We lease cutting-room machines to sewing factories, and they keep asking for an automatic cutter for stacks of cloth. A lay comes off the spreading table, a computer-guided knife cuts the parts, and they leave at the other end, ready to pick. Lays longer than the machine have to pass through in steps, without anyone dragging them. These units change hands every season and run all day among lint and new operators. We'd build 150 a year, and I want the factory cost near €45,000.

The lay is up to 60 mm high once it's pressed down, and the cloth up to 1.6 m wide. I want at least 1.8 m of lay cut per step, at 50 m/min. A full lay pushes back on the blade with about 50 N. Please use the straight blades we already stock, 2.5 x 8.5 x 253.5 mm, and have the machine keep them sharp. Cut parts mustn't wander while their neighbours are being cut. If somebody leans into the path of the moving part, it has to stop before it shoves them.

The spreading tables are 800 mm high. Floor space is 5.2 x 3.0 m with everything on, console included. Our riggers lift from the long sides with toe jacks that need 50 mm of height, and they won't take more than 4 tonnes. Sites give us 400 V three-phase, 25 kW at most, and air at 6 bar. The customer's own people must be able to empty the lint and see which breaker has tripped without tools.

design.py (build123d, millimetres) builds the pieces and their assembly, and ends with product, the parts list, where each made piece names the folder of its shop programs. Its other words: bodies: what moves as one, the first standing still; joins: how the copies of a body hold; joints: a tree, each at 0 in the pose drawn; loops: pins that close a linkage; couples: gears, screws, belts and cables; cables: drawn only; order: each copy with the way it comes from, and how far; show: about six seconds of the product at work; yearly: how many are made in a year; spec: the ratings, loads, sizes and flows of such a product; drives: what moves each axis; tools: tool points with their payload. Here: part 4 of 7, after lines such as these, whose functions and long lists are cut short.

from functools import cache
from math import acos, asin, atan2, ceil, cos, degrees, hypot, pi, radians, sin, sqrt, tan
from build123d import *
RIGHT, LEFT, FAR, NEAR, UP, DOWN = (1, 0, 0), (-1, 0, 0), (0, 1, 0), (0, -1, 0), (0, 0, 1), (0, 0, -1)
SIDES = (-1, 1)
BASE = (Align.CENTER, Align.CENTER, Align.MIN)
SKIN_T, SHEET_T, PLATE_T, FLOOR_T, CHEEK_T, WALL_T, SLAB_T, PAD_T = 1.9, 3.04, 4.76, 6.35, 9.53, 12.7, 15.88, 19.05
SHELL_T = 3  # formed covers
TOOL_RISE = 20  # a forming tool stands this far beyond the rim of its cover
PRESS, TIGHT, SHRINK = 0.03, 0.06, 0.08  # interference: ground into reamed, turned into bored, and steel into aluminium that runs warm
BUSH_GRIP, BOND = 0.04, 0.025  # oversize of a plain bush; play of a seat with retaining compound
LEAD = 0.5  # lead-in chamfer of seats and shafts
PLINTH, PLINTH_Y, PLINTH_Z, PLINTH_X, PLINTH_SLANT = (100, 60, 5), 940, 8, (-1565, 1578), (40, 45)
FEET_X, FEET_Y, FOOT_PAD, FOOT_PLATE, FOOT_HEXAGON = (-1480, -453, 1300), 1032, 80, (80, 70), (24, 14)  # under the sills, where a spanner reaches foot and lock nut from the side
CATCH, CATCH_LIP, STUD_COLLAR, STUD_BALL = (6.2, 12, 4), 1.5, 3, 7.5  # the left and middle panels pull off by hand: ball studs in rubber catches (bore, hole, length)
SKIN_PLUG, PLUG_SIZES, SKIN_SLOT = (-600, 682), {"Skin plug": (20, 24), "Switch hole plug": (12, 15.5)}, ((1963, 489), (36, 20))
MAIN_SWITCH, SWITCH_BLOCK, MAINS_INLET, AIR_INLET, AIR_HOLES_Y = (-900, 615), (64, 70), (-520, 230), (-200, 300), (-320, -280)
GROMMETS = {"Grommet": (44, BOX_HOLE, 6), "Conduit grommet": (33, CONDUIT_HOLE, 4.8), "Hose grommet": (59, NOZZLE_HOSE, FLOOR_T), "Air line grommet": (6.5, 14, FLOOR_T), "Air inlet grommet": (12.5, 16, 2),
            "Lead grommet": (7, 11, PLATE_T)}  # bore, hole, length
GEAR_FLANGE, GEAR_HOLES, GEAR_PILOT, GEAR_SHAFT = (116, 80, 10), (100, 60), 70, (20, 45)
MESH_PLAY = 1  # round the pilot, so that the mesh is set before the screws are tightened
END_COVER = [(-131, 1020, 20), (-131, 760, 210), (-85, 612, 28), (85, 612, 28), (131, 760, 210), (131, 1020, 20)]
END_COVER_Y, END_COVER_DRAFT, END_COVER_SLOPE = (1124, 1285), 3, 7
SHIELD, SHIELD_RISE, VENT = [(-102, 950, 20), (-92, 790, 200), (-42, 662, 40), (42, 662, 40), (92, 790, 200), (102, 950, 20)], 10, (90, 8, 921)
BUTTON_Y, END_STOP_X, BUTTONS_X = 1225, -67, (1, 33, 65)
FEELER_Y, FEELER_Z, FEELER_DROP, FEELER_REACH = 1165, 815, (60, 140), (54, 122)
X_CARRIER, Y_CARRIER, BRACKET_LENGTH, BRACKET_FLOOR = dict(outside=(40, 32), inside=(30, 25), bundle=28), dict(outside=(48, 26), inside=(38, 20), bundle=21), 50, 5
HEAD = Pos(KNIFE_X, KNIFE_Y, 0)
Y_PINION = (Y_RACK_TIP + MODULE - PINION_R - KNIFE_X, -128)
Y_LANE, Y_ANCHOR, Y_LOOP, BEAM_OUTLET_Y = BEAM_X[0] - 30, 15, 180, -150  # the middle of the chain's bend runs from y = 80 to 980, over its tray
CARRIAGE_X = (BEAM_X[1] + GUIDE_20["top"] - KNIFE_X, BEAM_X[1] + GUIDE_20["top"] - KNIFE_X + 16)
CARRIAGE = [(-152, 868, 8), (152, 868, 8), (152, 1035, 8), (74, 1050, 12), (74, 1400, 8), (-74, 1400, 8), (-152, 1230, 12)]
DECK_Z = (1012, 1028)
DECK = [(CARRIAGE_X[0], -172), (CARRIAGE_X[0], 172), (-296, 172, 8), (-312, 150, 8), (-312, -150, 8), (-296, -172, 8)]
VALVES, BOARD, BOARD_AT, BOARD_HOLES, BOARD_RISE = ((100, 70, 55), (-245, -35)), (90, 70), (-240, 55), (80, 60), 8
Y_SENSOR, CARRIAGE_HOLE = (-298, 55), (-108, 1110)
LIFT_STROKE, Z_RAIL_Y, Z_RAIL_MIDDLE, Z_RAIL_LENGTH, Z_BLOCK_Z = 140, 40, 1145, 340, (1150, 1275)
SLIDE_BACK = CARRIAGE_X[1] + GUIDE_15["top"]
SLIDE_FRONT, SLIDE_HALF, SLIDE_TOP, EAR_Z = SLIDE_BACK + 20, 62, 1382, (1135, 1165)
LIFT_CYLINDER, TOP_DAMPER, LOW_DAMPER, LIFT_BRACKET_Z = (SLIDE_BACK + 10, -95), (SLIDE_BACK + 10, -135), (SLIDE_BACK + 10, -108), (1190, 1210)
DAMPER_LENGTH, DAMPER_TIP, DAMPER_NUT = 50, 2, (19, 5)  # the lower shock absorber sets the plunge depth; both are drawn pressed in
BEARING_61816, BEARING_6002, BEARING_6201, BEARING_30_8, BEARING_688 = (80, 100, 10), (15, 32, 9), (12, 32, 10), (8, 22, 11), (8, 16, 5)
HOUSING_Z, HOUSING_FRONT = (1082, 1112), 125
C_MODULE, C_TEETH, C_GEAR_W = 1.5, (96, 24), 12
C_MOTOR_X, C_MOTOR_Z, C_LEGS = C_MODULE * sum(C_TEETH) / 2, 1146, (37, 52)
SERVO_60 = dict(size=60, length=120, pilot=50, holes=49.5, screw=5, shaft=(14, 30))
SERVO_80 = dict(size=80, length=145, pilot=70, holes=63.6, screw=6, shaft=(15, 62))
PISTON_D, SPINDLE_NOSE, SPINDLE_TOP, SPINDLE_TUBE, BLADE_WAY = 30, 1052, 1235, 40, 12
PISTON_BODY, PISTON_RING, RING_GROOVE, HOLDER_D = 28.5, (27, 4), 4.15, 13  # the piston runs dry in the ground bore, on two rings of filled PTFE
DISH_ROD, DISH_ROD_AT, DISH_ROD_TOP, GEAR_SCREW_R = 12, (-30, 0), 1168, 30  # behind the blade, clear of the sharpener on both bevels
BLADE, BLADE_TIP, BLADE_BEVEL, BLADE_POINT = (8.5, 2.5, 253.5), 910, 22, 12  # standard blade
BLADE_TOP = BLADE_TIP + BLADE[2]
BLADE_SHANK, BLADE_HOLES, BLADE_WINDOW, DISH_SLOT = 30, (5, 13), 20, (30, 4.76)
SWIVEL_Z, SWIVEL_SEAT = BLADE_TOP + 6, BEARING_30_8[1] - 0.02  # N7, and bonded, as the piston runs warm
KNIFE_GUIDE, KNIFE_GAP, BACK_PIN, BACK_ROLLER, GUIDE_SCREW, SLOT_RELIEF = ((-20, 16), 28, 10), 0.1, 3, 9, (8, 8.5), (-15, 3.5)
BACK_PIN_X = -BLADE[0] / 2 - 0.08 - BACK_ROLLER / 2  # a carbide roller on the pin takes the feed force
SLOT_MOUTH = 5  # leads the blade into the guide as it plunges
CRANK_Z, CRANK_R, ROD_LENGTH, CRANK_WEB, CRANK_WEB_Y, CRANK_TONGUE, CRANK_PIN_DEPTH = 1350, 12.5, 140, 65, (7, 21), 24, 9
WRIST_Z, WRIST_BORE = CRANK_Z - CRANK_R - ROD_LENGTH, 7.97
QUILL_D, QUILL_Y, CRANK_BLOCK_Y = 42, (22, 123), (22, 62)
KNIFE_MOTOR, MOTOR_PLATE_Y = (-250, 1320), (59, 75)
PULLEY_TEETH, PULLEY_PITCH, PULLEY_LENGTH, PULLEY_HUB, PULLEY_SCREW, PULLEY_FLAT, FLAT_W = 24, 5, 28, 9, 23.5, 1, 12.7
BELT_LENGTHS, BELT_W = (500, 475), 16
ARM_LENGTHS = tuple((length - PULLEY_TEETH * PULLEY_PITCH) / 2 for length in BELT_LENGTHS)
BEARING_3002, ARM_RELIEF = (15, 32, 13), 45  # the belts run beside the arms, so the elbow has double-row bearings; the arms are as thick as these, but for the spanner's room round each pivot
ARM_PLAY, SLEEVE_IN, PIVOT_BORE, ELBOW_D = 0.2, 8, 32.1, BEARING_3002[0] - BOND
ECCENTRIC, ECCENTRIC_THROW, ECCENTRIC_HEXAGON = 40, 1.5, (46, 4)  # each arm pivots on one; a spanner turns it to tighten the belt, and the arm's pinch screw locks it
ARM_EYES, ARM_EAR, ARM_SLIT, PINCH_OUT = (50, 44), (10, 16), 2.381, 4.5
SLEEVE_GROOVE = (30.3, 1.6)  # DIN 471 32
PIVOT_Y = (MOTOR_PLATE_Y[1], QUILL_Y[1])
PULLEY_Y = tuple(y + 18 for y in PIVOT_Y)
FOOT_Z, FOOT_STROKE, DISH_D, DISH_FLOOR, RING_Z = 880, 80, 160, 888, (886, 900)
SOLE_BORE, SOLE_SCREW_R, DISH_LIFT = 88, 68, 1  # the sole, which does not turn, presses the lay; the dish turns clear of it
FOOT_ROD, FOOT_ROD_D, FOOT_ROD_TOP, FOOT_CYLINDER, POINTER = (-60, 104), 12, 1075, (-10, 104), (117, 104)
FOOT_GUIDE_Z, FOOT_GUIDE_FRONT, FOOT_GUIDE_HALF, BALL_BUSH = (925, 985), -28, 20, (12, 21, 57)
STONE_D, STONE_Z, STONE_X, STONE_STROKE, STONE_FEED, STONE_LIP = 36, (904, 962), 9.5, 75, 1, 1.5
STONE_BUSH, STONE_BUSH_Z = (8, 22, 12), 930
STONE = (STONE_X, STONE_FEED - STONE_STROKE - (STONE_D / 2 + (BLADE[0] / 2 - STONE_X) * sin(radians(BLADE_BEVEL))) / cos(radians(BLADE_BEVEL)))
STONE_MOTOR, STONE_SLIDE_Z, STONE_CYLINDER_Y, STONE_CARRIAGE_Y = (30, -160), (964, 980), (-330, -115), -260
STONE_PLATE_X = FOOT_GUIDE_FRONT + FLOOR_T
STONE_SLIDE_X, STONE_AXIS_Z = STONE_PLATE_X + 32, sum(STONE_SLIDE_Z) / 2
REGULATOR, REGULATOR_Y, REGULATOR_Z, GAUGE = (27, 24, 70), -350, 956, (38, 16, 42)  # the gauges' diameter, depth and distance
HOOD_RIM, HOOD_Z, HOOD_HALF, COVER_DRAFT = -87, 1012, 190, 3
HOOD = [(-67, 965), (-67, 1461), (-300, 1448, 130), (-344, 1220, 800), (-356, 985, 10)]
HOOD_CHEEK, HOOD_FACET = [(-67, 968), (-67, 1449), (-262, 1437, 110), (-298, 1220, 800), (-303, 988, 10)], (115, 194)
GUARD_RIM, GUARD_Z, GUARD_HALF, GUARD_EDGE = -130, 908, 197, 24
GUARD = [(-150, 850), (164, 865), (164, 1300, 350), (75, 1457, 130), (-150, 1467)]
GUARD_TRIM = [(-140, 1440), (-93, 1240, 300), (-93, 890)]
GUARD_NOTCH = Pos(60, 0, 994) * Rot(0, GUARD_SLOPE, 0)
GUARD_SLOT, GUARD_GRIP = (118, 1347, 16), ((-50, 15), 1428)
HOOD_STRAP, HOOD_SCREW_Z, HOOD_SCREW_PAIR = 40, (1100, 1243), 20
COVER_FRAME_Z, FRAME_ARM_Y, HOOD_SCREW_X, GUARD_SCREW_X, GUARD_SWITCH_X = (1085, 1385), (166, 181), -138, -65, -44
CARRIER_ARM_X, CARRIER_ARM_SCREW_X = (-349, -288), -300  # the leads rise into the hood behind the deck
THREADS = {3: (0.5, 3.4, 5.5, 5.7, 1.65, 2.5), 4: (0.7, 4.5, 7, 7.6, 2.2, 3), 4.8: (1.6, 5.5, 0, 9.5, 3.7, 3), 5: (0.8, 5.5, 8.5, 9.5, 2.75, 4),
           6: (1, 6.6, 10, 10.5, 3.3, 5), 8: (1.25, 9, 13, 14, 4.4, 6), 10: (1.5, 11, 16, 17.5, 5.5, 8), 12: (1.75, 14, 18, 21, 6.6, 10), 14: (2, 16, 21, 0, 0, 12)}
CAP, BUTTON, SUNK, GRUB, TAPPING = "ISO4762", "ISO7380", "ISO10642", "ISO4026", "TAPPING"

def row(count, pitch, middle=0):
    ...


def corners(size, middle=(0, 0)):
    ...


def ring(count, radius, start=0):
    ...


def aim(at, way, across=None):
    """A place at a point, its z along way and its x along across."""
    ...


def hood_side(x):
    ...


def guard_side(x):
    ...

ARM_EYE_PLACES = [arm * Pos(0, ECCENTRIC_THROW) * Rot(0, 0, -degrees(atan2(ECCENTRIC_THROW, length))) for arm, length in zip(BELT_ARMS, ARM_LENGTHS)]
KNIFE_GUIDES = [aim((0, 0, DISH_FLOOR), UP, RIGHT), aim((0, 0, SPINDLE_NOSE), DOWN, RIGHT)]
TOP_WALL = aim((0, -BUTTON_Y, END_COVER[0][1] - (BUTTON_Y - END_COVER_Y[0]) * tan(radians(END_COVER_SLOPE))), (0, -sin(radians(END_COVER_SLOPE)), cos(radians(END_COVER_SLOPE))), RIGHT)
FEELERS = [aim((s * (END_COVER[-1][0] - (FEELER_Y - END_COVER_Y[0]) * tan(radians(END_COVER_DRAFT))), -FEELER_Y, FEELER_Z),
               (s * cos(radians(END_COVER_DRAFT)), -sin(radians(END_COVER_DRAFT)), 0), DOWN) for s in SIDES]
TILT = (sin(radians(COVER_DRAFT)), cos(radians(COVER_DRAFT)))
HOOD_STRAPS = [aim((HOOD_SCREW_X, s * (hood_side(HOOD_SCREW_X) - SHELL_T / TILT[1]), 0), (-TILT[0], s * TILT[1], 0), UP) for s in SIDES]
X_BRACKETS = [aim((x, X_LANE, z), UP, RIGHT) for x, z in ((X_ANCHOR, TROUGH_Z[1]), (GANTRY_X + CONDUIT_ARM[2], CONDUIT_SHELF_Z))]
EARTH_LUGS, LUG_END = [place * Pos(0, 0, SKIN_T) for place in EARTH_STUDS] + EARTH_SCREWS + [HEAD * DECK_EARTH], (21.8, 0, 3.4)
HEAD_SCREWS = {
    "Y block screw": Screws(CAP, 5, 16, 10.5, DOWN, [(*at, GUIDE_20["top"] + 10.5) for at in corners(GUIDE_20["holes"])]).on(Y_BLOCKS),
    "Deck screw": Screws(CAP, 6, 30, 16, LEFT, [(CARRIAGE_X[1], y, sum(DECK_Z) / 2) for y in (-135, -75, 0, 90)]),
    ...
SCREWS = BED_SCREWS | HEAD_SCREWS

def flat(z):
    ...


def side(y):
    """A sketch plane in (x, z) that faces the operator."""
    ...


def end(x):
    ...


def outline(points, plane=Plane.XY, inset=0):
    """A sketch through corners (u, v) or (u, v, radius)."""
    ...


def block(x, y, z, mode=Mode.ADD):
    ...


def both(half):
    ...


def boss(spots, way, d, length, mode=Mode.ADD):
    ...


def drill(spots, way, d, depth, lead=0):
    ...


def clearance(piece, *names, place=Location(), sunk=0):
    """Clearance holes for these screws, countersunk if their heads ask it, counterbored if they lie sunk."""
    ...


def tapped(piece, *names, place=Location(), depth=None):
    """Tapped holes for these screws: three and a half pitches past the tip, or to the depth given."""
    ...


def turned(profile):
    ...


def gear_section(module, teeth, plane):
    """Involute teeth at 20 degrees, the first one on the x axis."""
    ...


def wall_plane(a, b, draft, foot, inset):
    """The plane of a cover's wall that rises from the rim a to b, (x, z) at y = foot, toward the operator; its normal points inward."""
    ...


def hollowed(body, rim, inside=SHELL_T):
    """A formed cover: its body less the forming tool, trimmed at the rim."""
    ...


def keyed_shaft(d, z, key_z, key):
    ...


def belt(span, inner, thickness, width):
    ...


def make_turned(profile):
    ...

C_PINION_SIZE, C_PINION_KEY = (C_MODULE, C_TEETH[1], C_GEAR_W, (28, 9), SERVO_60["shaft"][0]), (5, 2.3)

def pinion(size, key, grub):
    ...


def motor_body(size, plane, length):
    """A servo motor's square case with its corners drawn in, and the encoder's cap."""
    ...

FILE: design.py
@cache
def end_cover_body(inset):
    rim, face = END_COVER_Y
    grow, top = TOOL_RISE * tan(radians(END_COVER_DRAFT)), END_COVER[0][1]
    tall = [(END_COVER[0][0], top + 60), *END_COVER[1:-1], (END_COVER[-1][0], top + 60)]
    with BuildPart() as body:
        extrude(outline(tall, side(TOOL_RISE - rim), inset - grow), face - rim + TOOL_RISE - inset, taper=END_COVER_DRAFT)
        split(bisect_by=wall_plane((1, top), (0, top), END_COVER_SLOPE, -rim, inset))
        front, roof = body.faces().sort_by(Axis.Y)[0], body.faces().sort_by(Axis.Z)[-1]
        fillet([edge for edge in front.edges() + roof.edges() if edge.center().Y < -rim], 13 - inset)
        extrude(outline(SHIELD, side(inset - face), inset * tan(radians(22.5))), SHIELD_RISE, taper=45)
    return body.part


def vent_slot():
    with BuildSketch() as vent:
        with Locations((0, VENT[2])):
            SlotOverall(*VENT[:2])
    return side(-END_COVER_Y[1]) * vent.sketch


def make_end_cover():
    with BuildPart() as cover:
        hollowed(end_cover_body, side(-END_COVER_Y[0]))
        extrude(vent_slot(), SHIELD_RISE, mode=Mode.SUBTRACT)
        for place, d in [(TOP_WALL * Pos(END_STOP_X, 0), 22.5), *[(TOP_WALL * Pos(x, 0), 16.5) for x in BUTTONS_X], *[(feeler, 16.5) for feeler in FEELERS]]:
            with Locations(place):
                Cylinder(d / 2, 4 * SHELL_T, mode=Mode.SUBTRACT)
    return cover.part


# ======== Head ========

def make_carriage_plate():
    with BuildPart() as plate:
        extrude(outline(CARRIAGE, end(CARRIAGE_X[0])), CARRIAGE_X[1] - CARRIAGE_X[0])
        clearance(plate, "Y block screw", sunk=5.5)
        clearance(plate, "Deck screw", "Lift bracket screw", "Motor plate screw")
        tapped(plate, "Z rail screw", "Foot guide screw", "Cover frame screw", depth=CARRIAGE_X[1] - CARRIAGE_X[0])
        drill([(CARRIAGE_X[1], *CARRIAGE_HOLE)], LEFT, 32, 16)  # cables and air lines
    return plate.part


def make_deck():
    with BuildPart() as deck:
        extrude(outline(DECK, flat(DECK_Z[0])), DECK_Z[1] - DECK_Z[0])
        drill([(*Y_PINION, DECK_Z[1])], DOWN, GEAR_PILOT + MESH_PLAY, DECK_Z[1] - DECK_Z[0], LEAD)
        drill([(*Y_SENSOR, DECK_Z[1])], DOWN, 8, DECK_Z[1] - DECK_Z[0])  # M8 x 1
        drill([(*at, DECK_Z[1]) for at in corners(BOARD_HOLES, BOARD_AT)], DOWN, 3, 9)  # M3
        tapped(deck, "Y motor screw", "Valve screw", "Carrier arm screw", "Deck earth screw", depth=DECK_Z[1] - DECK_Z[0])
        tapped(deck, "Deck screw")
    return deck.part


def make_carrier_arm():
    with BuildPart() as arm:
        with BuildSketch(flat(DECK_Z[0])):
            with Locations((sum(CARRIER_ARM_X) / 2, Y_ANCHOR)):
                RectangleRounded(CARRIER_ARM_X[1] - CARRIER_ARM_X[0], BRACKET_LENGTH, 4)
        extrude(amount=-PLATE_T)
        clearance(arm, "Carrier arm screw")
        tapped(arm, "Head bracket screw", depth=PLATE_T)
    return arm.part


def make_head_board():
    with BuildPart() as board:
        Box(*BOARD, 1.6, align=BASE)
        with GridLocations(*BOARD_HOLES, 2, 2):
            Hole(1.6)
    return board.part


def make_lift_slide():
    low, ear = HOUSING_Z[0], TOP_DAMPER[1] - 14
    with BuildPart() as slide:
        extrude(outline([(-SLIDE_HALF, low, 5), (SLIDE_HALF, low, 5), (SLIDE_HALF, SLIDE_TOP, 5), (-SLIDE_HALF, SLIDE_TOP, 20), (-SLIDE_HALF, EAR_Z[1], 8),
                         (ear, EAR_Z[1], 3), (ear, EAR_Z[0], 3), (-SLIDE_HALF, EAR_Z[0], 8)], end(SLIDE_BACK)), SLIDE_FRONT - SLIDE_BACK)
        with BuildSketch(end(SLIDE_FRONT)):
            with Locations((0, sum(Z_BLOCK_Z) / 2)):
                RectangleRounded(84, 70, 10)
        extrude(amount=SLIDE_BACK - SLIDE_FRONT, mode=Mode.SUBTRACT)
        clearance(slide, "Z block screw", sunk=4.5)
        clearance(slide, "Housing screw", "Crank block screw", sunk=7)
        drill([(*LIFT_CYLINDER, EAR_Z[1])], DOWN, 10, EAR_Z[1] - EAR_Z[0])  # M10
    return slide.part


def make_lift_bracket():
    with BuildPart() as bracket:
        extrude(outline([(CARRIAGE_X[1], -68), (CARRIAGE_X[1], -150), (-86, -150, 15), (-86, -68, 15)], flat(LIFT_BRACKET_Z[0])), LIFT_BRACKET_Z[1] - LIFT_BRACKET_Z[0])
        drill([(*LIFT_CYLINDER, LIFT_BRACKET_Z[1])], DOWN, 30, 20)  # M30 x 1.5
        drill([(*TOP_DAMPER, LIFT_BRACKET_Z[1])], DOWN, 14, 20)  # M14 x 1.5
        tapped(bracket, "Lift bracket screw")
    return bracket.part


def make_spindle_housing():
    (low, top), (_, seat, width) = HOUSING_Z, BEARING_61816
    with BuildPart() as housing:
        extrude(outline([(SLIDE_FRONT, -SLIDE_HALF), (30, -SLIDE_HALF, 60), (HOUSING_FRONT, -C_LEGS[1], 5), (HOUSING_FRONT, C_LEGS[1], 5), (30, SLIDE_HALF, 60), (SLIDE_FRONT, SLIDE_HALF)], flat(low)), top - low)
        drill([(0, 0, top)], DOWN, seat - 6, top - low)
        drill([(0, 0, top)], DOWN, seat + BOND, width, LEAD)
        drill([(0, 0, low)], UP, seat + BOND, width, LEAD)
        drill([(C_MOTOR_X, 0, top)], DOWN, 46, top - low)
        tapped(housing, "Housing screw", "C bracket screw")
    return housing.part


SPINDLE = [(BLADE_WAY / 2, SPINDLE_NOSE), (22, SPINDLE_NOSE, LEAD), (22, HOUSING_Z[0] - 10), (52, HOUSING_Z[0] - 10, 1), (52, HOUSING_Z[0] - 2, LEAD), (43, HOUSING_Z[0] - 2), (43, HOUSING_Z[0]),
           (BEARING_61816[0] / 2, HOUSING_Z[0]), (BEARING_61816[0] / 2, HOUSING_Z[1], LEAD), (SPINDLE_TUBE / 2 - 0.01, HOUSING_Z[1]), (SPINDLE_TUBE / 2 - 0.01, SPINDLE_TOP, 1),
           (PISTON_D / 2, SPINDLE_TOP, 1), (PISTON_D / 2, BLADE_TOP - 21.5), (BLADE_WAY / 2, BLADE_TOP - 21.5)]


def make_spindle():
    with BuildPart() as spindle:
        turned(SPINDLE)
        drill([(*DISH_ROD_AT, HOUSING_Z[0] - 10)], UP, DISH_ROD + 2, HOUSING_Z[1] - HOUSING_Z[0] + 10)  # seat of the rod's bush
        drill([(0, -SPINDLE_TUBE / 2, BLADE_TOP - sum(BLADE_HOLES) / 2)], FAR, BLADE_WINDOW, SPINDLE_TUBE / 2)  # the blade's screws are reached through here
        tapped(spindle, "Gear screw", "Upper guide screw")
    return spindle.part


GEAR_DISC = [(SPINDLE_TUBE / 2, HOUSING_Z[1], LEAD), (43, HOUSING_Z[1]), (43, HOUSING_Z[1] + 2), (C_MODULE * (C_TEETH[0] / 2 + 1), HOUSING_Z[1] + 2),
             (C_MODULE * (C_TEETH[0] / 2 + 1), HOUSING_Z[1] + 2 + C_GEAR_W), (SPINDLE_TUBE / 2, HOUSING_Z[1] + 2 + C_GEAR_W, LEAD)]


def make_gear_disc():
    with BuildPart() as disc:
        extrude(gear_section(C_MODULE, C_TEETH[0], flat(HOUSING_Z[1] + 2)), C_GEAR_W)
        boss([(0, 0, HOUSING_Z[1])], UP, 86, 2)
        drill([(0, 0, HOUSING_Z[1])], UP, SPINDLE_TUBE, C_GEAR_W + 2, LEAD)
        drill([(0, 0, HOUSING_Z[1] + 2 + C_GEAR_W)], DOWN, SPINDLE_TUBE, 1, LEAD)
        drill([(*DISH_ROD_AT, HOUSING_Z[1])], UP, DISH_ROD + 1, C_GEAR_W + 2)
        drill([(*at, HOUSING_Z[1] + 2) for at in ring(8, 55)], UP, 18, C_GEAR_W)
        clearance(disc, "Gear screw")
    return disc.part


def make_c_pinion():
    return pinion(C_PINION_SIZE, C_PINION_KEY, 4)

def make_c_bracket():
    with BuildPart() as bracket:
        extrude(outline([(58, -C_LEGS[1], 4), (HOUSING_FRONT, -C_LEGS[1], 4), (HOUSING_FRONT, C_LEGS[1], 4), (58, C_LEGS[1], 4)], flat(C_MOTOR_Z - 8)), 8)
        for s in SIDES:
            extrude(outline([(80, s * C_LEGS[0], 4), (HOUSING_FRONT, s * C_LEGS[0]), (HOUSING_FRONT, s * C_LEGS[1], 4), (80, s * C_LEGS[1])], flat(HOUSING_Z[1])), C_MOTOR_Z - 8 - HOUSING_Z[1])
        drill([(C_MOTOR_X, 0, C_MOTOR_Z)], DOWN, SERVO_60["pilot"], 8, LEAD)
        clearance(bracket, "C bracket screw")
        tapped(bracket, "C motor screw", depth=8)
    return bracket.part


def make_servo(servo):
    with BuildPart() as case:
        with BuildSketch():
            RectangleRounded(servo["size"], servo["size"], 4)
        extrude(amount=-8)
        Cylinder(servo["pilot"] / 2 - 0.02, 3, align=BASE)
        motor_body(servo["size"], Plane((0, 0, -8), RIGHT, DOWN), servo["length"] - 8)
        drill([(0, 0, 3)], DOWN, servo["shaft"][0] + 0.06, 63)
        drill([(*at, 0) for at in corners((servo["holes"],) * 2)], DOWN, THREADS[servo["screw"]][1], 8)
    return case.part


def make_c_rotor():
    d, length = SERVO_60["shaft"]
    return keyed_shaft(d, (-59.95, length), (length - 20, length - 1), (5, 2))


def pulley_flat(z):
    block((BEARING_6002[0] / 2 - PULLEY_FLAT, BEARING_6002[0]), both(BEARING_6002[0]), row(2, FLAT_W, z + PULLEY_SCREW), Mode.SUBTRACT)


def make_knife_rotor():
    d, length = SERVO_80["shaft"]
    with BuildPart() as shaft:
        boss([(0, 0, length)], DOWN, d, length + 59.95)
        pulley_flat(PULLEY_Y[0] - MOTOR_PLATE_Y[0])
    return shaft.part


def make_knife_guide():
    (back, front), width, thickness = KNIFE_GUIDE
    with BuildPart() as guide:
        with BuildSketch():
            with Locations(((back + front) / 2, 0)):
                Rectangle(front - back, width)
            with Locations((SLOT_RELIEF[0], 0)):
                Rectangle(front - back, BLADE[1] + KNIFE_GAP, align=(Align.MIN, Align.CENTER), mode=Mode.SUBTRACT)
                Circle(SLOT_RELIEF[1] / 2, mode=Mode.SUBTRACT)
        extrude(amount=thickness)
        extrude(outline([(-SLOT_MOUTH / 2, thickness), (0, thickness - SLOT_MOUTH / 2), (SLOT_MOUTH / 2, thickness)], end(SLOT_RELIEF[0])), front - back, mode=Mode.SUBTRACT)
        with Locations((SLOT_RELIEF[0], 0, thickness - SLOT_MOUTH / 2)):
            Cone(0, SLOT_MOUTH / 2, SLOT_MOUTH / 2, align=BASE, mode=Mode.SUBTRACT)
        drill([(BACK_PIN_X, -width / 2, thickness / 2)], FAR, BACK_PIN + 0.1, width)
        clearance(guide, "Lower guide screw", place=KNIFE_GUIDES[0])
    return guide.part


def make_blade():
    width, thickness, length = BLADE
    bevel = thickness / 2 / tan(radians(BLADE_BEVEL))
    with BuildPart() as blade:
        extrude(outline([(0, -width / 2), (length, -width / 2), (length, width / 2), (BLADE_POINT, width / 2)]), thickness / 2, both=True)
        extrude(outline([(-width / 2, -thickness / 2), (width / 2 - bevel, -thickness / 2), (width / 2, 0), (width / 2 - bevel, thickness / 2), (-width / 2, thickness / 2)], Plane.YZ), length, mode=Mode.INTERSECT)
        block((length - BLADE_SHANK, length), both(width / 2), both(thickness / 2))
        drill([(length - x, 0, thickness / 2) for x in BLADE_HOLES], DOWN, 3.2, thickness)
    return blade.part


CLIP_Z = SWIVEL_Z + BEARING_30_8[2]
HOLDER = [(0, BLADE_TOP - 18), (HOLDER_D / 2, BLADE_TOP - 18, LEAD), (HOLDER_D / 2, SWIVEL_Z - 3, LEAD), (5.5, SWIVEL_Z - 3), (5.5, SWIVEL_Z),
          (BEARING_30_8[0] / 2, SWIVEL_Z), (BEARING_30_8[0] / 2, CLIP_Z - 0.2, 0.3), (0, CLIP_Z - 0.2)]


def make_blade_holder():
    with BuildPart() as holder:
        turned(HOLDER)
        block(both(PISTON_D), (-PISTON_D, BLADE[1] / 2), (BLADE_TOP - 18, BLADE_TOP), Mode.SUBTRACT)
        tapped(holder, "Blade screw", depth=HOLDER_D / 2)
        tapped(holder, "Swivel screw")
    return holder.part


PISTON_TOP, PISTON_RING_Z = WRIST_Z + 12.5, (SWIVEL_Z, WRIST_Z + 6.5)
RING_GROOVES = [(d / 2, z + dz) for z in PISTON_RING_Z for d, dz in ((PISTON_BODY, 0), (PISTON_RING[0], 0), (PISTON_RING[0], RING_GROOVE), (PISTON_BODY, RING_GROOVE))]
PISTON = [(9, SWIVEL_Z - 3), (PISTON_BODY / 2, SWIVEL_Z - 3, LEAD), *RING_GROOVES, (PISTON_BODY / 2, PISTON_TOP, LEAD), (11, PISTON_TOP, LEAD),
          (11, CLIP_Z + 1.1), (11.5, CLIP_Z + 1.1), (11.5, CLIP_Z), (11, CLIP_Z), (SWIVEL_SEAT / 2, CLIP_Z - LEAD), (SWIVEL_SEAT / 2, SWIVEL_Z), (9, SWIVEL_Z)]  # groove DIN 472 22


def make_piston():
    with BuildPart() as piston:
        turned(PISTON)
        drill([(0, -PISTON_D / 2, WRIST_Z)], FAR, WRIST_BORE, PISTON_D)
    return piston.part


def make_split_ring(bore, d, width, gap):
    with BuildPart() as clip:
        add(make_sleeve(bore, d, width))
        block((0, d), both(gap / 2), (0, width), Mode.SUBTRACT)
    return clip.part


def link_section(length, ends, shank):
    with BuildSketch() as sketch:
        Rectangle(length, shank, align=(Align.MIN, Align.CENTER))
        for x, d in zip((0, length), ends):
            with Locations((x, 0)):
                Circle(d / 2)
        fillet([corner for corner in sketch.vertices() if abs(abs(corner.Y) - shank / 2) < 0.01], 10)
    return sketch.sketch


def make_conrod():
    _, seat, width = BEARING_6201
    with BuildPart() as rod:
        extrude(link_section(ROD_LENGTH, (seat + 8, 16), 7), width)
        drill([(0, 0, width)], DOWN, seat + BOND, width, 0.3)
        drill([(ROD_LENGTH, 0, width)], DOWN, 10, width, 0.3)
    return rod.part


CRANKSHAFT = [(0, CRANK_WEB_Y[0]), (CRANK_WEB / 2, CRANK_WEB_Y[0]), (CRANK_WEB / 2, CRANK_WEB_Y[1]), (10.5, CRANK_WEB_Y[1]), (10.5, QUILL_Y[0] - 0.5), (9.5, QUILL_Y[0] - 0.5), (9.5, QUILL_Y[0]),
              (BEARING_6002[0] / 2, QUILL_Y[0]), (BEARING_6002[0] / 2, PULLEY_Y[1] + PULLEY_LENGTH, 1), (0, PULLEY_Y[1] + PULLEY_LENGTH)]
PIN_R, PIN_HALF = BEARING_6201[0] / 2, BEARING_6201[2] / 2
CRANK_PIN = [(0, 0.2 - PIN_HALF), (PIN_R, 0.2 - PIN_HALF, 0.3), (PIN_R, PIN_HALF), (PIN_R + 2, PIN_HALF), (PIN_R + 2, CRANK_WEB_Y[0]),
             (PIN_R + PRESS / 2, CRANK_WEB_Y[0]), (PIN_R + PRESS / 2, CRANK_WEB_Y[0] + CRANK_PIN_DEPTH, LEAD), (0, CRANK_WEB_Y[0] + CRANK_PIN_DEPTH)]
CRANK_PLACE = aim((0, 0, CRANK_Z), FAR, UP)


def make_crankshaft():
    with BuildPart() as crank:
        turned(CRANKSHAFT)
        with BuildSketch(flat(CRANK_WEB_Y[0])) as waste:  # leaves a tongue for the pin, and the other half as the counterweight
            Rectangle(CRANK_WEB, 2 * CRANK_WEB, align=(Align.MAX, Align.CENTER))
            SlotCenterToCenter(2 * CRANK_R, CRANK_TONGUE, mode=Mode.SUBTRACT)
            fillet([corner for corner in waste.vertices() if abs(corner.X) < 0.01 and abs(corner.Y) < CRANK_TONGUE], 7)
        extrude(amount=CRANK_WEB_Y[1] - CRANK_WEB_Y[0], mode=Mode.SUBTRACT)
        drill([(-CRANK_R, 0, CRANK_WEB_Y[0])], UP, 2 * PIN_R, CRANK_PIN_DEPTH + 1, 0.3)
        pulley_flat(PULLEY_Y[1])
    return crank.part


def make_crank_pin():
    with BuildPart() as pin:
        turned(CRANK_PIN)
        tapped(pin, "Crank pin screw", place=CRANK_PLACE * Pos(-CRANK_R, 0))
    return pin.part


def make_crank_block():
    with BuildPart() as support:
        extrude(outline([(SLIDE_FRONT, CRANK_Z - 29), (29, CRANK_Z - 29, 28), (29, CRANK_Z + 29, 28), (SLIDE_FRONT, CRANK_Z + 29)], side(CRANK_BLOCK_Y[1])), CRANK_BLOCK_Y[1] - CRANK_BLOCK_Y[0])
        drill([(0, CRANK_BLOCK_Y[1], CRANK_Z)], NEAR, QUILL_D, CRANK_BLOCK_Y[1] - CRANK_BLOCK_Y[0], LEAD)
        drill([(-52, CRANK_BLOCK_Y[1], CRANK_Z)], NEAR, 36, CRANK_BLOCK_Y[1] - CRANK_BLOCK_Y[0])
        tapped(support, "Crank block screw")
    return support.part


SEAT_R, OUTER_BEARING_Y = BEARING_6002[1] / 2, QUILL_Y[1] - SLEEVE_IN - BEARING_6002[2]
QUILL = [(SEAT_R + BOND / 2, QUILL_Y[0], LEAD), ((QUILL_D + SHRINK) / 2, QUILL_Y[0], 1), ((QUILL_D + SHRINK) / 2, CRANK_BLOCK_Y[1]), (QUILL_D / 2 + 1.5, CRANK_BLOCK_Y[1]), (QUILL_D / 2 + 1.5, QUILL_Y[1], LEAD),
         (SEAT_R, QUILL_Y[1], LEAD), (SEAT_R, OUTER_BEARING_Y), (14, OUTER_BEARING_Y), (14, QUILL_Y[0] + BEARING_6002[2]), (SEAT_R + BOND / 2, QUILL_Y[0] + BEARING_6002[2])]
SLEEVE_OUT, SLEEVE_R = BEARING_6002[2] + ECCENTRIC_HEXAGON[1] + 2 * ARM_PLAY, SEAT_R + TIGHT / 2
PIVOT_SLEEVE = [(13, -SLEEVE_IN), (SLEEVE_R, -SLEEVE_IN, LEAD), (SLEEVE_R, SLEEVE_OUT), (SLEEVE_GROOVE[0] / 2, SLEEVE_OUT), (SLEEVE_GROOVE[0] / 2, SLEEVE_OUT + SLEEVE_GROOVE[1]),
                (SLEEVE_R, SLEEVE_OUT + SLEEVE_GROOVE[1]), (SLEEVE_R, SLEEVE_OUT + 4, LEAD), (13, SLEEVE_OUT + 4)]
ELBOW_SHAFT = [(0, PIVOT_Y[0] + ARM_PLAY), (ELBOW_D / 2, PIVOT_Y[0] + ARM_PLAY, LEAD), (ELBOW_D / 2, PULLEY_Y[1] + PULLEY_LENGTH, LEAD), (0, PULLEY_Y[1] + PULLEY_LENGTH)]


def make_quill():
    return make_turned(QUILL)


def make_pivot_sleeve():
    return make_turned(PIVOT_SLEEVE)


def make_elbow_shaft():
    with BuildPart() as shaft:
        turned(ELBOW_SHAFT)
        for y in PULLEY_Y:
            pulley_flat(y)
    return shaft.part


def make_eccentric_bush():
    across, height = ECCENTRIC_HEXAGON
    with BuildPart() as bush:
        Cylinder((ECCENTRIC - 0.05) / 2, BEARING_6002[2], align=BASE)
        with BuildSketch(flat(BEARING_6002[2])):
            RegularPolygon(across / 2, 6, major_radius=False)
        extrude(amount=height)
        drill([(0, -ECCENTRIC_THROW, 0)], UP, PIVOT_BORE, BEARING_6002[2] + height, 0.3)
    return bush.part


def arm_slits(k):
    """Each eye is slit from its bore to the end of its ear."""
    return [(0, -ARM_EYES[0] / 2 - ARM_EAR[0]), (ARM_LENGTHS[k], ARM_LENGTHS[k] + ARM_EYES[1] / 2 + ARM_EAR[0])]


def arm_blank(k):
    length, width = ARM_LENGTHS[k], BEARING_3002[2]
    with BuildPart() as arm:
        with BuildSketch() as plan:
            add(link_section(length, ARM_EYES, 20))
            for span in arm_slits(k):
                with Locations((sum(span) / 2, 0)):
                    Rectangle(abs(span[1] - span[0]), ARM_EAR[1])
            fillet([corner for corner in plan.vertices() if abs(abs(corner.Y) - ARM_EAR[1] / 2) < 0.01 and -ARM_EYES[0] / 2 < corner.X < length + ARM_EYES[1] / 2], 3.3)
        extrude(amount=width)
        block(both(ARM_RELIEF), both(ARM_RELIEF), (BEARING_6002[2], width), Mode.SUBTRACT)
        drill([(0, 0, BEARING_6002[2])], DOWN, ECCENTRIC, BEARING_6002[2], LEAD)
        drill([(length, 0, width)], DOWN, BEARING_3002[1], width, LEAD)
        clearance(arm, "Pinch screw", place=ARM_EYE_PLACES[k])
        tapped(arm, "Pinch screw", place=ARM_EYE_PLACES[k], depth=ARM_EAR[1] / 2)
    return arm.part


def belt_arm(k):
    with BuildPart() as arm:
        add(arm_blank(k))
        for span in arm_slits(k):
            block(span, both(ARM_SLIT / 2), (0, BEARING_3002[2]), Mode.SUBTRACT)
    return arm.part


def make_motor_arm():
    return belt_arm(0)


def make_crank_arm():
    return belt_arm(1)


PULLEY_D = PULLEY_TEETH * PULLEY_PITCH / pi - 1.14


def make_pulley():
    with BuildPart() as pulley:
        with BuildSketch():
            Circle(PULLEY_D / 2)
            with PolarLocations(PULLEY_D / 2 - 0.6, PULLEY_TEETH):
                Circle(1.5, mode=Mode.SUBTRACT)
        extrude(amount=PULLEY_LENGTH - PULLEY_HUB)
        boss([(0, 0, 0), (0, 0, PULLEY_LENGTH - PULLEY_HUB - 1)], UP, 42, 1)
        boss([(0, 0, PULLEY_LENGTH)], DOWN, 28, PULLEY_HUB)
        Hole(BEARING_6002[0] / 2)
        drill([(14, 0, PULLEY_SCREW)], LEFT, 5, 14)
    return pulley.part


def make_knife_belt(length):  # teeth not drawn
    return belt(length, PULLEY_D, 1.8, BELT_W)


def make_motor_plate():
    x, z = KNIFE_MOTOR
    with BuildPart() as plate:
        extrude(outline([(CARRIAGE_X[0], z - 46), (CARRIAGE_X[0], z + 46), (x - 44, z + 46, 12), (x - 44, z - 46, 12)], side(MOTOR_PLATE_Y[1])), MOTOR_PLATE_Y[1] - MOTOR_PLATE_Y[0])
        drill([(x, MOTOR_PLATE_Y[1], z)], NEAR, BEARING_6002[1], 16, LEAD)
        drill([(x, MOTOR_PLATE_Y[0], z)], FAR, SERVO_80["pilot"], 4, LEAD)
        tapped(plate, "Knife motor screw", depth=16)
        tapped(plate, "Motor plate screw")
    return plate.part


def foot_guide(s):
    inner, outer, back = FOOT_ROD[1] - FOOT_GUIDE_HALF, FOOT_ROD[1] + FOOT_GUIDE_HALF, CARRIAGE_X[1]
    plan = [(back, inner), (FOOT_GUIDE_FRONT, inner), (FOOT_GUIDE_FRONT, outer), (back + 15, outer, 9), (back + 15, 150), (back, 150)]
    with BuildPart() as guide:
        extrude(outline([(point[0], s * point[1], *point[2:]) for point in plan], flat(FOOT_GUIDE_Z[0])), FOOT_GUIDE_Z[1] - FOOT_GUIDE_Z[0])
        drill([(FOOT_ROD[0], s * FOOT_ROD[1], FOOT_GUIDE_Z[1])], DOWN, BALL_BUSH[1] + BOND, FOOT_GUIDE_Z[1] - FOOT_GUIDE_Z[0], LEAD)
        if s < 0:
            drill([(*LOW_DAMPER, FOOT_GUIDE_Z[1])], DOWN, 14, DAMPER_LENGTH)  # M14 x 1.5
        clearance(guide, "Foot guide screw")
        tapped(guide, "Sharpener plate screw" if s < 0 else "Foot arm screw")
    return guide.part


def make_near_foot_guide():
    return foot_guide(-1)


def make_far_foot_guide():
    return foot_guide(1)


def make_foot_arm():
    with BuildPart() as arm:
        with BuildSketch(flat(FOOT_GUIDE_Z[0])):
            with Locations((-1, FOOT_ROD[1])):
                SlotOverall(270, 34)
        extrude(amount=-SLAB_T)
        for at, d in ((FOOT_ROD, FOOT_ROD_D + 2.5), (FOOT_CYLINDER, 16), (POINTER, 12)):  # clear, M16 x 1.5, M12 x 1
            drill([(*at, FOOT_GUIDE_Z[0])], DOWN, d, SLAB_T)
        clearance(arm, "Foot arm screw")
    return arm.part


def make_foot_ring():
    (x, y), (low, top) = FOOT_ROD, RING_Z
    with BuildPart() as foot:
        with BuildSketch(flat(low)) as plan:
            Circle(DISH_D / 2)
            add(outline([(-40, 20), (x - 22, y + 14, 12), (FOOT_CYLINDER[0] + 14, y + 14, 12), (FOOT_CYLINDER[0] + 14, 20)]))
            add(outline([(-40, -20), (x - 22, -y - 14, 12), (x + 14, -y - 14, 12), (-5, -40)]))
            fillet([corner for corner in plan.vertices() if abs(hypot(corner.X, corner.Y) - DISH_D / 2) < 0.01 and abs(corner.Y) > 1], 10)
        extrude(amount=top - low)
        drill([(0, 0, low)], UP, BEARING_61816[1] - 6, top - low)
        drill([(0, 0, low)], UP, BEARING_61816[1] + BOND, BEARING_61816[2], LEAD)
        drill([(*FOOT_CYLINDER, low)], UP, 6, top - low)  # M6
        clearance(foot, "Foot rod screw")
        tapped(foot, "Sole screw")
    return foot.part


SOLE = [(SOLE_BORE / 2, FOOT_Z, LEAD), (DISH_D / 2, FOOT_Z, 3), (DISH_D / 2, RING_Z[0]), (SOLE_BORE / 2, RING_Z[0])]
DISH = [(BLADE_WAY / 2, FOOT_Z + DISH_LIFT), (SOLE_BORE / 2 - 1, FOOT_Z + DISH_LIFT, 1), (SOLE_BORE / 2 - 1, RING_Z[0]), ((BEARING_61816[0] - BOND) / 2, RING_Z[0]),
        ((BEARING_61816[0] - BOND) / 2, RING_Z[0] + BEARING_61816[2], LEAD), (37, RING_Z[0] + BEARING_61816[2], LEAD), (37, DISH_FLOOR), (BLADE_WAY / 2, DISH_FLOOR)]


def make_foot_sole():
    with BuildPart() as sole:
        turned(SOLE)
        clearance(sole, "Sole screw")
    return sole.part


def make_dish():
    with BuildPart() as dish:
        turned(DISH)
        with BuildSketch(flat(FOOT_Z)):
            with Locations((DISH_SLOT[0] / 2, 0)):
                SlotCenterToCenter(*DISH_SLOT)
        extrude(amount=DISH_FLOOR - FOOT_Z, mode=Mode.SUBTRACT)
        tapped(dish, "Lower guide screw", depth=DISH_FLOOR - FOOT_Z)
        clearance(dish, "Dish rod screw")
    return dish.part


def guide_rod(at, d, z, screw):
    with BuildPart() as rod:
        boss([(0, 0, 0)], UP, d, z[1] - z[0])
        tapped(rod, screw, place=Pos(*at, z[0]))
    return rod.part


def make_foot_rod():
    return guide_rod(FOOT_ROD, FOOT_ROD_D, (RING_Z[1], FOOT_ROD_TOP), "Foot rod screw")


def make_dish_rod():
    return guide_rod(DISH_ROD_AT, DISH_ROD, (DISH_FLOOR, DISH_ROD_TOP), "Dish rod screw")


def make_sharpener_plate():
    with BuildPart() as plate:
        extrude(outline([(-84, 928, 4), (-84, 990, 4), (REGULATOR_Y - 10, 990, 4), (REGULATOR_Y - 10, 954, 4), (STONE_CYLINDER_Y[0], 954), (-150, 928)], end(FOOT_GUIDE_FRONT)), FLOOR_T)
        clearance(plate, "Sharpener plate screw")
        tapped(plate, "Sharpener cylinder screw", "Regulator screw", depth=FLOOR_T)
    return plate.part


def make_regulator():
    (width, depth, height), (d, length, distance) = REGULATOR, GAUGE
    x, front = STONE_PLATE_X + width / 2, REGULATOR_Y - depth / 2
    with BuildPart() as body:
        block(row(2, width, x), row(2, depth, REGULATOR_Y), row(2, height, REGULATOR_Z))
        boss([(x, front, z) for z in row(2, distance, REGULATOR_Z)], NEAR, d, length)
        drill([(x, front - length, z) for z in row(2, distance, REGULATOR_Z)], FAR, d - 5, 2)
        clearance(body, "Regulator screw")
    return body.part


def make_sharpener_cylinder():
    with BuildPart() as body:
        block((0, 10), STONE_CYLINDER_Y, both(15))
        block((0, 22), (STONE_CYLINDER_Y[0] + 14, STONE_CYLINDER_Y[1] - 14), both(15))
        for s in SIDES:
            block((12, 17), (STONE_CARRIAGE_Y - 25.05, STONE_CARRIAGE_Y + 25.05 + STONE_STROKE), (s * 12, s * 15), Mode.SUBTRACT)
        clearance(body, "Sharpener cylinder screw", place=Pos(STONE_PLATE_X, 0, STONE_AXIS_Z))
    return body.part


def make_sharpener_carriage():
    y = row(2, 50, STONE_CARRIAGE_Y)
    with BuildPart() as carriage:
        block((12.05, 32), y, both(19))
        block((16.95, 22.05), y, both(15.05), Mode.SUBTRACT)
        block((12, 17), y, both(12.05), Mode.SUBTRACT)
        tapped(carriage, "Sharpener slide screw", place=Pos(STONE_PLATE_X, 0, STONE_AXIS_Z), depth=8)
    return carriage.part


def make_sharpener_slide():
    (x, y), (low, top), back = STONE, STONE_SLIDE_Z, STONE_SLIDE_X
    with BuildPart() as slide:
        extrude(outline([(x - 13, y + 13, 12), (x + 13, y + 13, 12), (50, -145, 15), (50, -182, 10), (back + 19, -200, 10), (back + 19, STONE_CARRIAGE_Y - 25), (back, STONE_CARRIAGE_Y - 25),
                         (back, -122, 10), (x - 13, y - 9, 8)], flat(low)), top - low)
        drill([(x, y, top)], DOWN, 13.5, top - low)
        drill([(x, y, top)], DOWN, BEARING_688[1] + BOND, top - low - STONE_LIP, 0.3)
        drill([(*STONE_MOTOR, top)], DOWN, 13, top - low)
        clearance(slide, "Sharpener slide screw")
        clearance(slide, "Sharpener motor screw", sunk=4)
    return slide.part


STONE_GROOVES = [(r, z + dz) for z in row(5, 10, sum(STONE_Z) / 2) for r, dz in ((STONE_D / 2, -2.075), (STONE_D / 2 - 3, -2.075), (STONE_D / 2 - 3, 2.075), (STONE_D / 2, 2.075))]
ABRASIVE_SLEEVE = [(STONE_BUSH[1] / 2, STONE_Z[0]), (STONE_D / 2, STONE_Z[0], LEAD), *STONE_GROOVES, (STONE_D / 2, STONE_Z[1], LEAD), (STONE_BUSH[1] / 2, STONE_Z[1])]
ABRASIVE_COLUMN = [(0, STONE_BUSH_Z + 0.2), (STONE_BUSH[0] / 2 - 0.02, STONE_BUSH_Z + 0.2, 0.3), (STONE_BUSH[0] / 2 - 0.02, STONE_BUSH_Z + STONE_BUSH[2]), (5.25, STONE_BUSH_Z + STONE_BUSH[2]),
                   (5.25, STONE_SLIDE_Z[0] + STONE_LIP), (BEARING_688[0] / 2, STONE_SLIDE_Z[0] + STONE_LIP), (BEARING_688[0] / 2, STONE_SLIDE_Z[1] + 16, LEAD), (0, STONE_SLIDE_Z[1] + 16)]
CORD, CORD_R, CORD_Z = 4, 11, 11.6
CORD_PULLEY = [(4, 0), (5.25, 0), (5.25, 1), (12, 1, LEAD), (12, CORD_Z - 2.075), (CORD_R - CORD / 2, CORD_Z - 2.075), (CORD_R - CORD / 2, CORD_Z + 2.075), (12, CORD_Z + 2.075), (12, 16, LEAD), (4, 16, 0.3)]


def make_abrasive_column():  # the arbor of the grinding sleeve
    with BuildPart() as arbor:
        turned(ABRASIVE_COLUMN)
        tapped(arbor, "Sleeve screw", place=Pos(*STONE))
    return arbor.part


def make_cord_pulley():
    with BuildPart() as pulley:
        turned(CORD_PULLEY)
        drill([(12, 0, 5)], LEFT, 4, 12)  # M4
    return pulley.part


def make_cord():
    span = hypot(STONE_MOTOR[0] - STONE[0], STONE_MOTOR[1] - STONE[1])
    with BuildPart() as cord:
        add(belt(span, 2 * CORD_R - CORD, CORD, CORD))
        fillet(cord.edges().filter_by(Axis.Z, reverse=True), CORD / 2 - 0.2)
    return cord.part


def make_sharpener_motor():
    with BuildPart() as motor:
        boss([(0, 0, 0)], DOWN, 36, 55)
        drill([(0, 0, 0)], DOWN, 8.06, 40)
        tapped(motor, "Sharpener motor screw", place=Pos(*STONE_MOTOR, STONE_SLIDE_Z[0]))
    return motor.part


def make_cover_frame():
    back, seat, (inner, outer) = CARRIAGE_X[0], SHELL_T / TILT[1], FRAME_ARM_Y
    half = [(back, inner, 8), (GUARD_SWITCH_X + 10, inner), (GUARD_SWITCH_X + 10, outer), (GUARD_SCREW_X + 12, outer), *[(x, guard_side(x) - seat) for x in (GUARD_SCREW_X + 10, GUARD_SCREW_X - 10)],
            (GUARD_SCREW_X - 15, outer), *[(x, hood_side(x) - seat - PLATE_T / TILT[1]) for x in row(2, -HOOD_STRAP - 4, HOOD_SCREW_X)], (back - 14, 175, 10)]
    with BuildPart() as frame:
        extrude(outline(half + [(point[0], -point[1], *point[2:]) for point in half[::-1]]), WALL_T / 2, both=True)
        clearance(frame, "Cover frame screw", place=Pos(0, 0, COVER_FRAME_Z[0]))
        tapped(frame, "Strap screw", "Guard screw", place=Pos(0, 0, COVER_FRAME_Z[0]))
        drill([(GUARD_SWITCH_X, -outer, 0)], FAR, 8, outer - inner)  # M8 x 1
    return frame.part


def make_hood_strap():
    with BuildPart() as strap:
        with BuildSketch():
            with Locations((sum(COVER_FRAME_Z) / 2, 0)):
                RectangleRounded(COVER_FRAME_Z[1] - COVER_FRAME_Z[0] + 24, HOOD_STRAP, 5)
        extrude(amount=-PLATE_T)
        clearance(strap, "Strap screw", place=HOOD_STRAPS[0])
        tapped(strap, "Hood screw", place=HOOD_STRAPS[0], depth=PLATE_T)
    return strap.part


def flanks(x, half, lean, inset):
    """Trims a cover to its two drafted sides, which are half wide at x."""
    for s in SIDES:
        inward = Vector(lean * TILT[0], -s * TILT[1], 0)
        split(bisect_by=Plane(Vector(x, s * half, 0) + inward * inset, z_dir=inward))


@cache
def hood_body(inset):
    with BuildPart() as body:
        loft([outline(points, side(y - 0.3 * inset * y / abs(y)), inset) for points, y in zip((HOOD_CHEEK, HOOD, HOOD, HOOD_CHEEK), (-HOOD_FACET[1], -HOOD_FACET[0], *HOOD_FACET))], ruled=True)
        flanks(HOOD_RIM, HOOD_HALF, 1, inset)
        split(bisect_by=Plane((HOOD_RIM + TOOL_RISE - 2 * SHELL_T, 0, 0), z_dir=LEFT))
        sides = [face for face in body.faces().filter_by(GeomType.PLANE) if abs(face.normal_at().Y) > 0.99]
        fillet([edge for face in sides for edge in face.edges() if edge.center().X < HOOD_RIM], 9 - inset)
    return body.part


def make_hood():
    with BuildPart() as hood:
        hollowed(hood_body, Plane((HOOD_RIM, 0, 0), z_dir=LEFT))
        split(bisect_by=flat(HOOD_Z))
        clearance(hood, "Hood screw")
    return hood.part


@cache
def guard_body(inset):
    with BuildPart() as body:
        extrude(outline(GUARD, Plane.XZ, inset), GUARD_HALF + 20, both=True)
        flanks(GUARD_RIM, GUARD_HALF, -1, inset)
        split(bisect_by=end(GUARD_RIM - TOOL_RISE + 2 * SHELL_T))
        sides = [face for face in body.faces().filter_by(GeomType.PLANE) if abs(face.normal_at().Y) > 0.99]
        fillet([edge for face in sides for edge in face.edges() if edge.center().X > GUARD_RIM], GUARD_EDGE - inset)
    return body.part


def make_guard():
    x, z, width = GUARD_SLOT
    with BuildPart() as guard:
        hollowed(guard_body, end(GUARD_RIM))
        split(bisect_by=flat(GUARD_Z))
        extrude(outline([*GUARD_TRIM, (GUARD_TRIM[0][0], GUARD_TRIM[-1][1])], Plane.XZ), GUARD_HALF + 5, both=True, mode=Mode.SUBTRACT)
        with Locations(GUARD_NOTCH):
            Box(GUARD_HALF, 3 * GUARD_HALF, GUARD_HALF, align=(Align.MAX, Align.CENTER, Align.MAX), mode=Mode.SUBTRACT)
        block((x, x + 60), both(GUARD_HALF), row(2, width, z), Mode.SUBTRACT)
        clearance(guard, "Guard screw")
    return guard.part


def make_guard_grip():
    with BuildPart() as grip:
        block(GUARD_GRIP[0], (-GUARD_HALF - 5, 50 - GUARD_HALF), (GUARD_GRIP[1], GUARD_GRIP[1] + 60))
        add(guard_body(-2.6), mode=Mode.INTERSECT)
        add(guard_body(-0.1), mode=Mode.SUBTRACT)
    return grip.part


# ======== Standard parts ========

def make_sleeve(bore, d, length, flange=None):
    with BuildPart() as sleeve:
        Cylinder(d / 2, length, align=BASE)
        if flange:
            boss([(0, 0, 0)], DOWN, *flange)
        if bore:
            Hole(bore / 2)
    return sleeve.part


def make_pin(d, length):
    return make_turned([(0, 0), (d / 2, 0, d / 16), (d / 2, length, d / 16), (0, length)])


def make_inner_ring(size):
    bore, d, width = size
    return make_sleeve(bore, bore + 0.32 * (d - bore), width)


def make_outer_ring(size):
    bore, d, width = size
    inside, rim = (bore + 0.32 * (d - bore)) / 2 + 0.03, (bore + 0.68 * (d - bore)) / 2
    return make_turned([(inside, 0.3), (rim, 0.3), (rim, 0), (d / 2, 0), (d / 2, width), (rim, width), (rim, width - 0.3), (inside, width - 0.3)])


def make_hexagon(across, height, thread, stud=0):
    """A nut, or with a stud a standoff."""
    with BuildPart() as body:
        with BuildSketch():
            RegularPolygon(across / 2, 6, major_radius=False)
        extrude(amount=height)
        drill([(0, 0, height)], DOWN, thread, height - 2 * bool(stud))
        if stud:
            boss([(0, 0, 0)], DOWN, thread, stud)
    return body.part


def make_levelling_foot():
    with BuildPart() as foot:
        turned([(0, 0), (FOOT_PAD / 2, 0), (FOOT_PAD / 2, PLINTH_Z - 1, 2), (8, PLINTH_Z - 1), (8, 105, 1), (0, 105)])
        with BuildSketch(flat(PLINTH_Z - 1)):
            RegularPolygon(FOOT_HEXAGON[0] / 2, 6, major_radius=False)
        extrude(amount=FOOT_HEXAGON[1])
    return foot.part


def make_air_cylinder(bore, stroke, nose, rod):
    cap, length = bore * 1.2, stroke + 40 + 1.5 * bore
    with BuildPart() as body:
        turned([(0, -length), (cap / 2, -length, 1), (cap / 2, bore * 0.7 - length), (bore / 2 + 1, bore * 0.7 - length), (bore / 2 + 1, -bore * 0.7), (cap / 2, -bore * 0.7), (cap / 2, 0), (nose[0] / 2, 0),
                (nose[0] / 2, nose[1]), (rod / 2 + 0.03, nose[1]), (rod / 2 + 0.03, -bore / 2), (bore / 2, -bore / 2), (bore / 2, -bore - stroke), (0, -bore - stroke)])
    return body.part


def make_piston_rod(bore, stroke, rod, reach, thread):
    top = -bore / 2 - stroke
    return make_turned([(0, top - bore / 2), (bore / 2 - 0.03, top - bore / 2), (bore / 2 - 0.03, top), (rod / 2, top), (rod / 2, reach - 0.5), (thread[0] / 2 - 0.01, reach), (thread[0] / 2, reach + 0.1),
                        (thread[0] / 2, reach + thread[1], LEAD), (0, reach + thread[1])])


def make_barrel(d, length, head):
    """A sensor, pointer or shock absorber: a threaded barrel along z, and its head or tip below z = 0."""
    with BuildPart() as body:
        Cylinder(d / 2, length, align=BASE)
        boss([(0, 0, 0)], DOWN, *head)
    return body.part


def make_button(thread, head, height):
    """What stands on a panel: a button, knob or gland on a threaded barrel."""
    return make_turned([(0, -18), (thread / 2, -18), (thread / 2, 0), (thread / 2 + 3, 0), (thread / 2 + 3, height / 2), (head / 2, height / 2 + 0.5), (head / 2, height, height / 5), (0, height)])


def make_contacts(thread, depth):
    """What lies behind the panel: the ring nut with its contact block."""
    with BuildPart() as contacts:
        boss([(0, 0, 0)], DOWN, thread + 8, depth)
        drill([(0, 0, 0)], DOWN, thread, min(depth, 20))
    return contacts.part


def make_switch_block():
    with BuildPart() as contacts:
        block(both(SWITCH_BLOCK[0] / 2), both(SWITCH_BLOCK[0] / 2), (-SWITCH_BLOCK[1], 0))
        drill([(0, 0, 0)], DOWN, 22, 20)
    return contacts.part


def make_grommet(name):  # drawn with one lip
    bore, hole, length = GROMMETS[name]
    return make_sleeve(bore, hole + 0.4, length, (hole + 8, 3))


def make_catch():
    bore, hole, length = CATCH
    return make_sleeve(bore, hole + 0.4, length, (hole + 6, CATCH_LIP))


def make_ball_stud():
    neck, foot = CATCH[2], -CATCH_LIP - STUD_COLLAR
    with BuildPart() as ball:
        turned([(0, foot - 13), (1.2, foot - 13), (2.4, foot - 10), (2.4, foot), (3, foot), (3, neck), (STUD_BALL / 2, neck + 0.75), (STUD_BALL / 2, neck + 2.5), (2, neck + 6), (0, neck + 6)])
        with BuildSketch(flat(foot)):
            RegularPolygon(5, 6, major_radius=False)
        extrude(amount=STUD_COLLAR)
    return ball.part


def make_hole_plug(name):
    d, top = PLUG_SIZES[name]
    r, grip = d / 2 - 0.1, -SKIN_T - 0.05
    return make_turned([(0, 2), (top / 4, 1.7), (top / 2, 0.6), (top / 2, 0), (r, 0), (r, grip), (r + 0.6, grip), (r - 0.3, -7), (r - 1, -7), (r - 1, 0), (0, 0)])


def make_carrier_bracket(carrier):
    width, height = carrier["outside"]
    with BuildPart() as bracket:
        block(both(BRACKET_LENGTH / 2), both(width / 2), (0, height))
        block(both(BRACKET_LENGTH / 2), both(carrier["inside"][0] / 2), (BRACKET_FLOOR, height), Mode.SUBTRACT)
        clearance(bracket, "X bracket screw", place=X_BRACKETS[0])
    return bracket.part


def make_earth_lug():
    with BuildPart() as lug:
        Cylinder(4.75, 1, align=BASE)
        block((0, 12), both(2), (0, 1))
        boss([LUG_END], LEFT, 6.7, 13.5)
        drill([(0, 0, 0)], UP, 5.3, 1)
    return lug.part


def make_gland():
    with BuildPart() as gland:
        add(make_button(32, 36, 30))
        Hole(22.5 / 2)
    return gland.part


def make_feeler(reach):
    with BuildPart() as feeler:
        add(make_button(16, 14, 12))
        with BuildLine():
            FilletPolyline((0, 0, 10), (0, 0, 22), (FEELER_DROP[0], 0, 22), (FEELER_DROP[0], 0, reach), (FEELER_DROP[1], 0, reach), radius=6)
        with BuildSketch(flat(10)):
            Circle(2.5)
        sweep()
    return feeler.part


@cache
def make_screw(kind, size, length):
    _, _, cap, button, dome, key = THREADS[size]
    r = size / 2
    tip = [(0, -length), (0.2 * r, -length), (r, 0.8 * size - length)] if kind == TAPPING else [(0, -length), (r, -length, 0.12 * size)]
    head, top = {CAP: ([(r, 0), (cap / 2, 0), (cap / 2, size, 0.1 * size)], size), SUNK: ([(r, -0.62 * size), (1.12 * size, 0)], 0), GRUB: ([(r, 0)], 0)}.get(
        kind, ([(r, 0), (button / 2, 0), (button / 2, 0.15 * dome), (0.4 * button, 0.6 * dome), (0.24 * button, dome)], dome))
    with BuildPart() as screw:
        turned(tip + head + [(0, top)])
        with BuildSketch(flat(top)):
            RegularPolygon(key / 2 * {CAP: 1, GRUB: 0.6}.get(kind, 0.8), 6, major_radius=False)
        extrude(amount=-0.4 * size, mode=Mode.SUBTRACT)
    return screw.part


def placed(name):
    screws = SCREWS[name]
    origin, screw = HEAD if name in HEAD_SCREWS else Location(), make_screw(screws.kind, screws.size, screws.length)
    return [origin * aim(spot, -way) * screw for spot, way in screws.seats]


def at_each(places, piece, origin=Location()):
    return [origin * place * piece for place in places]
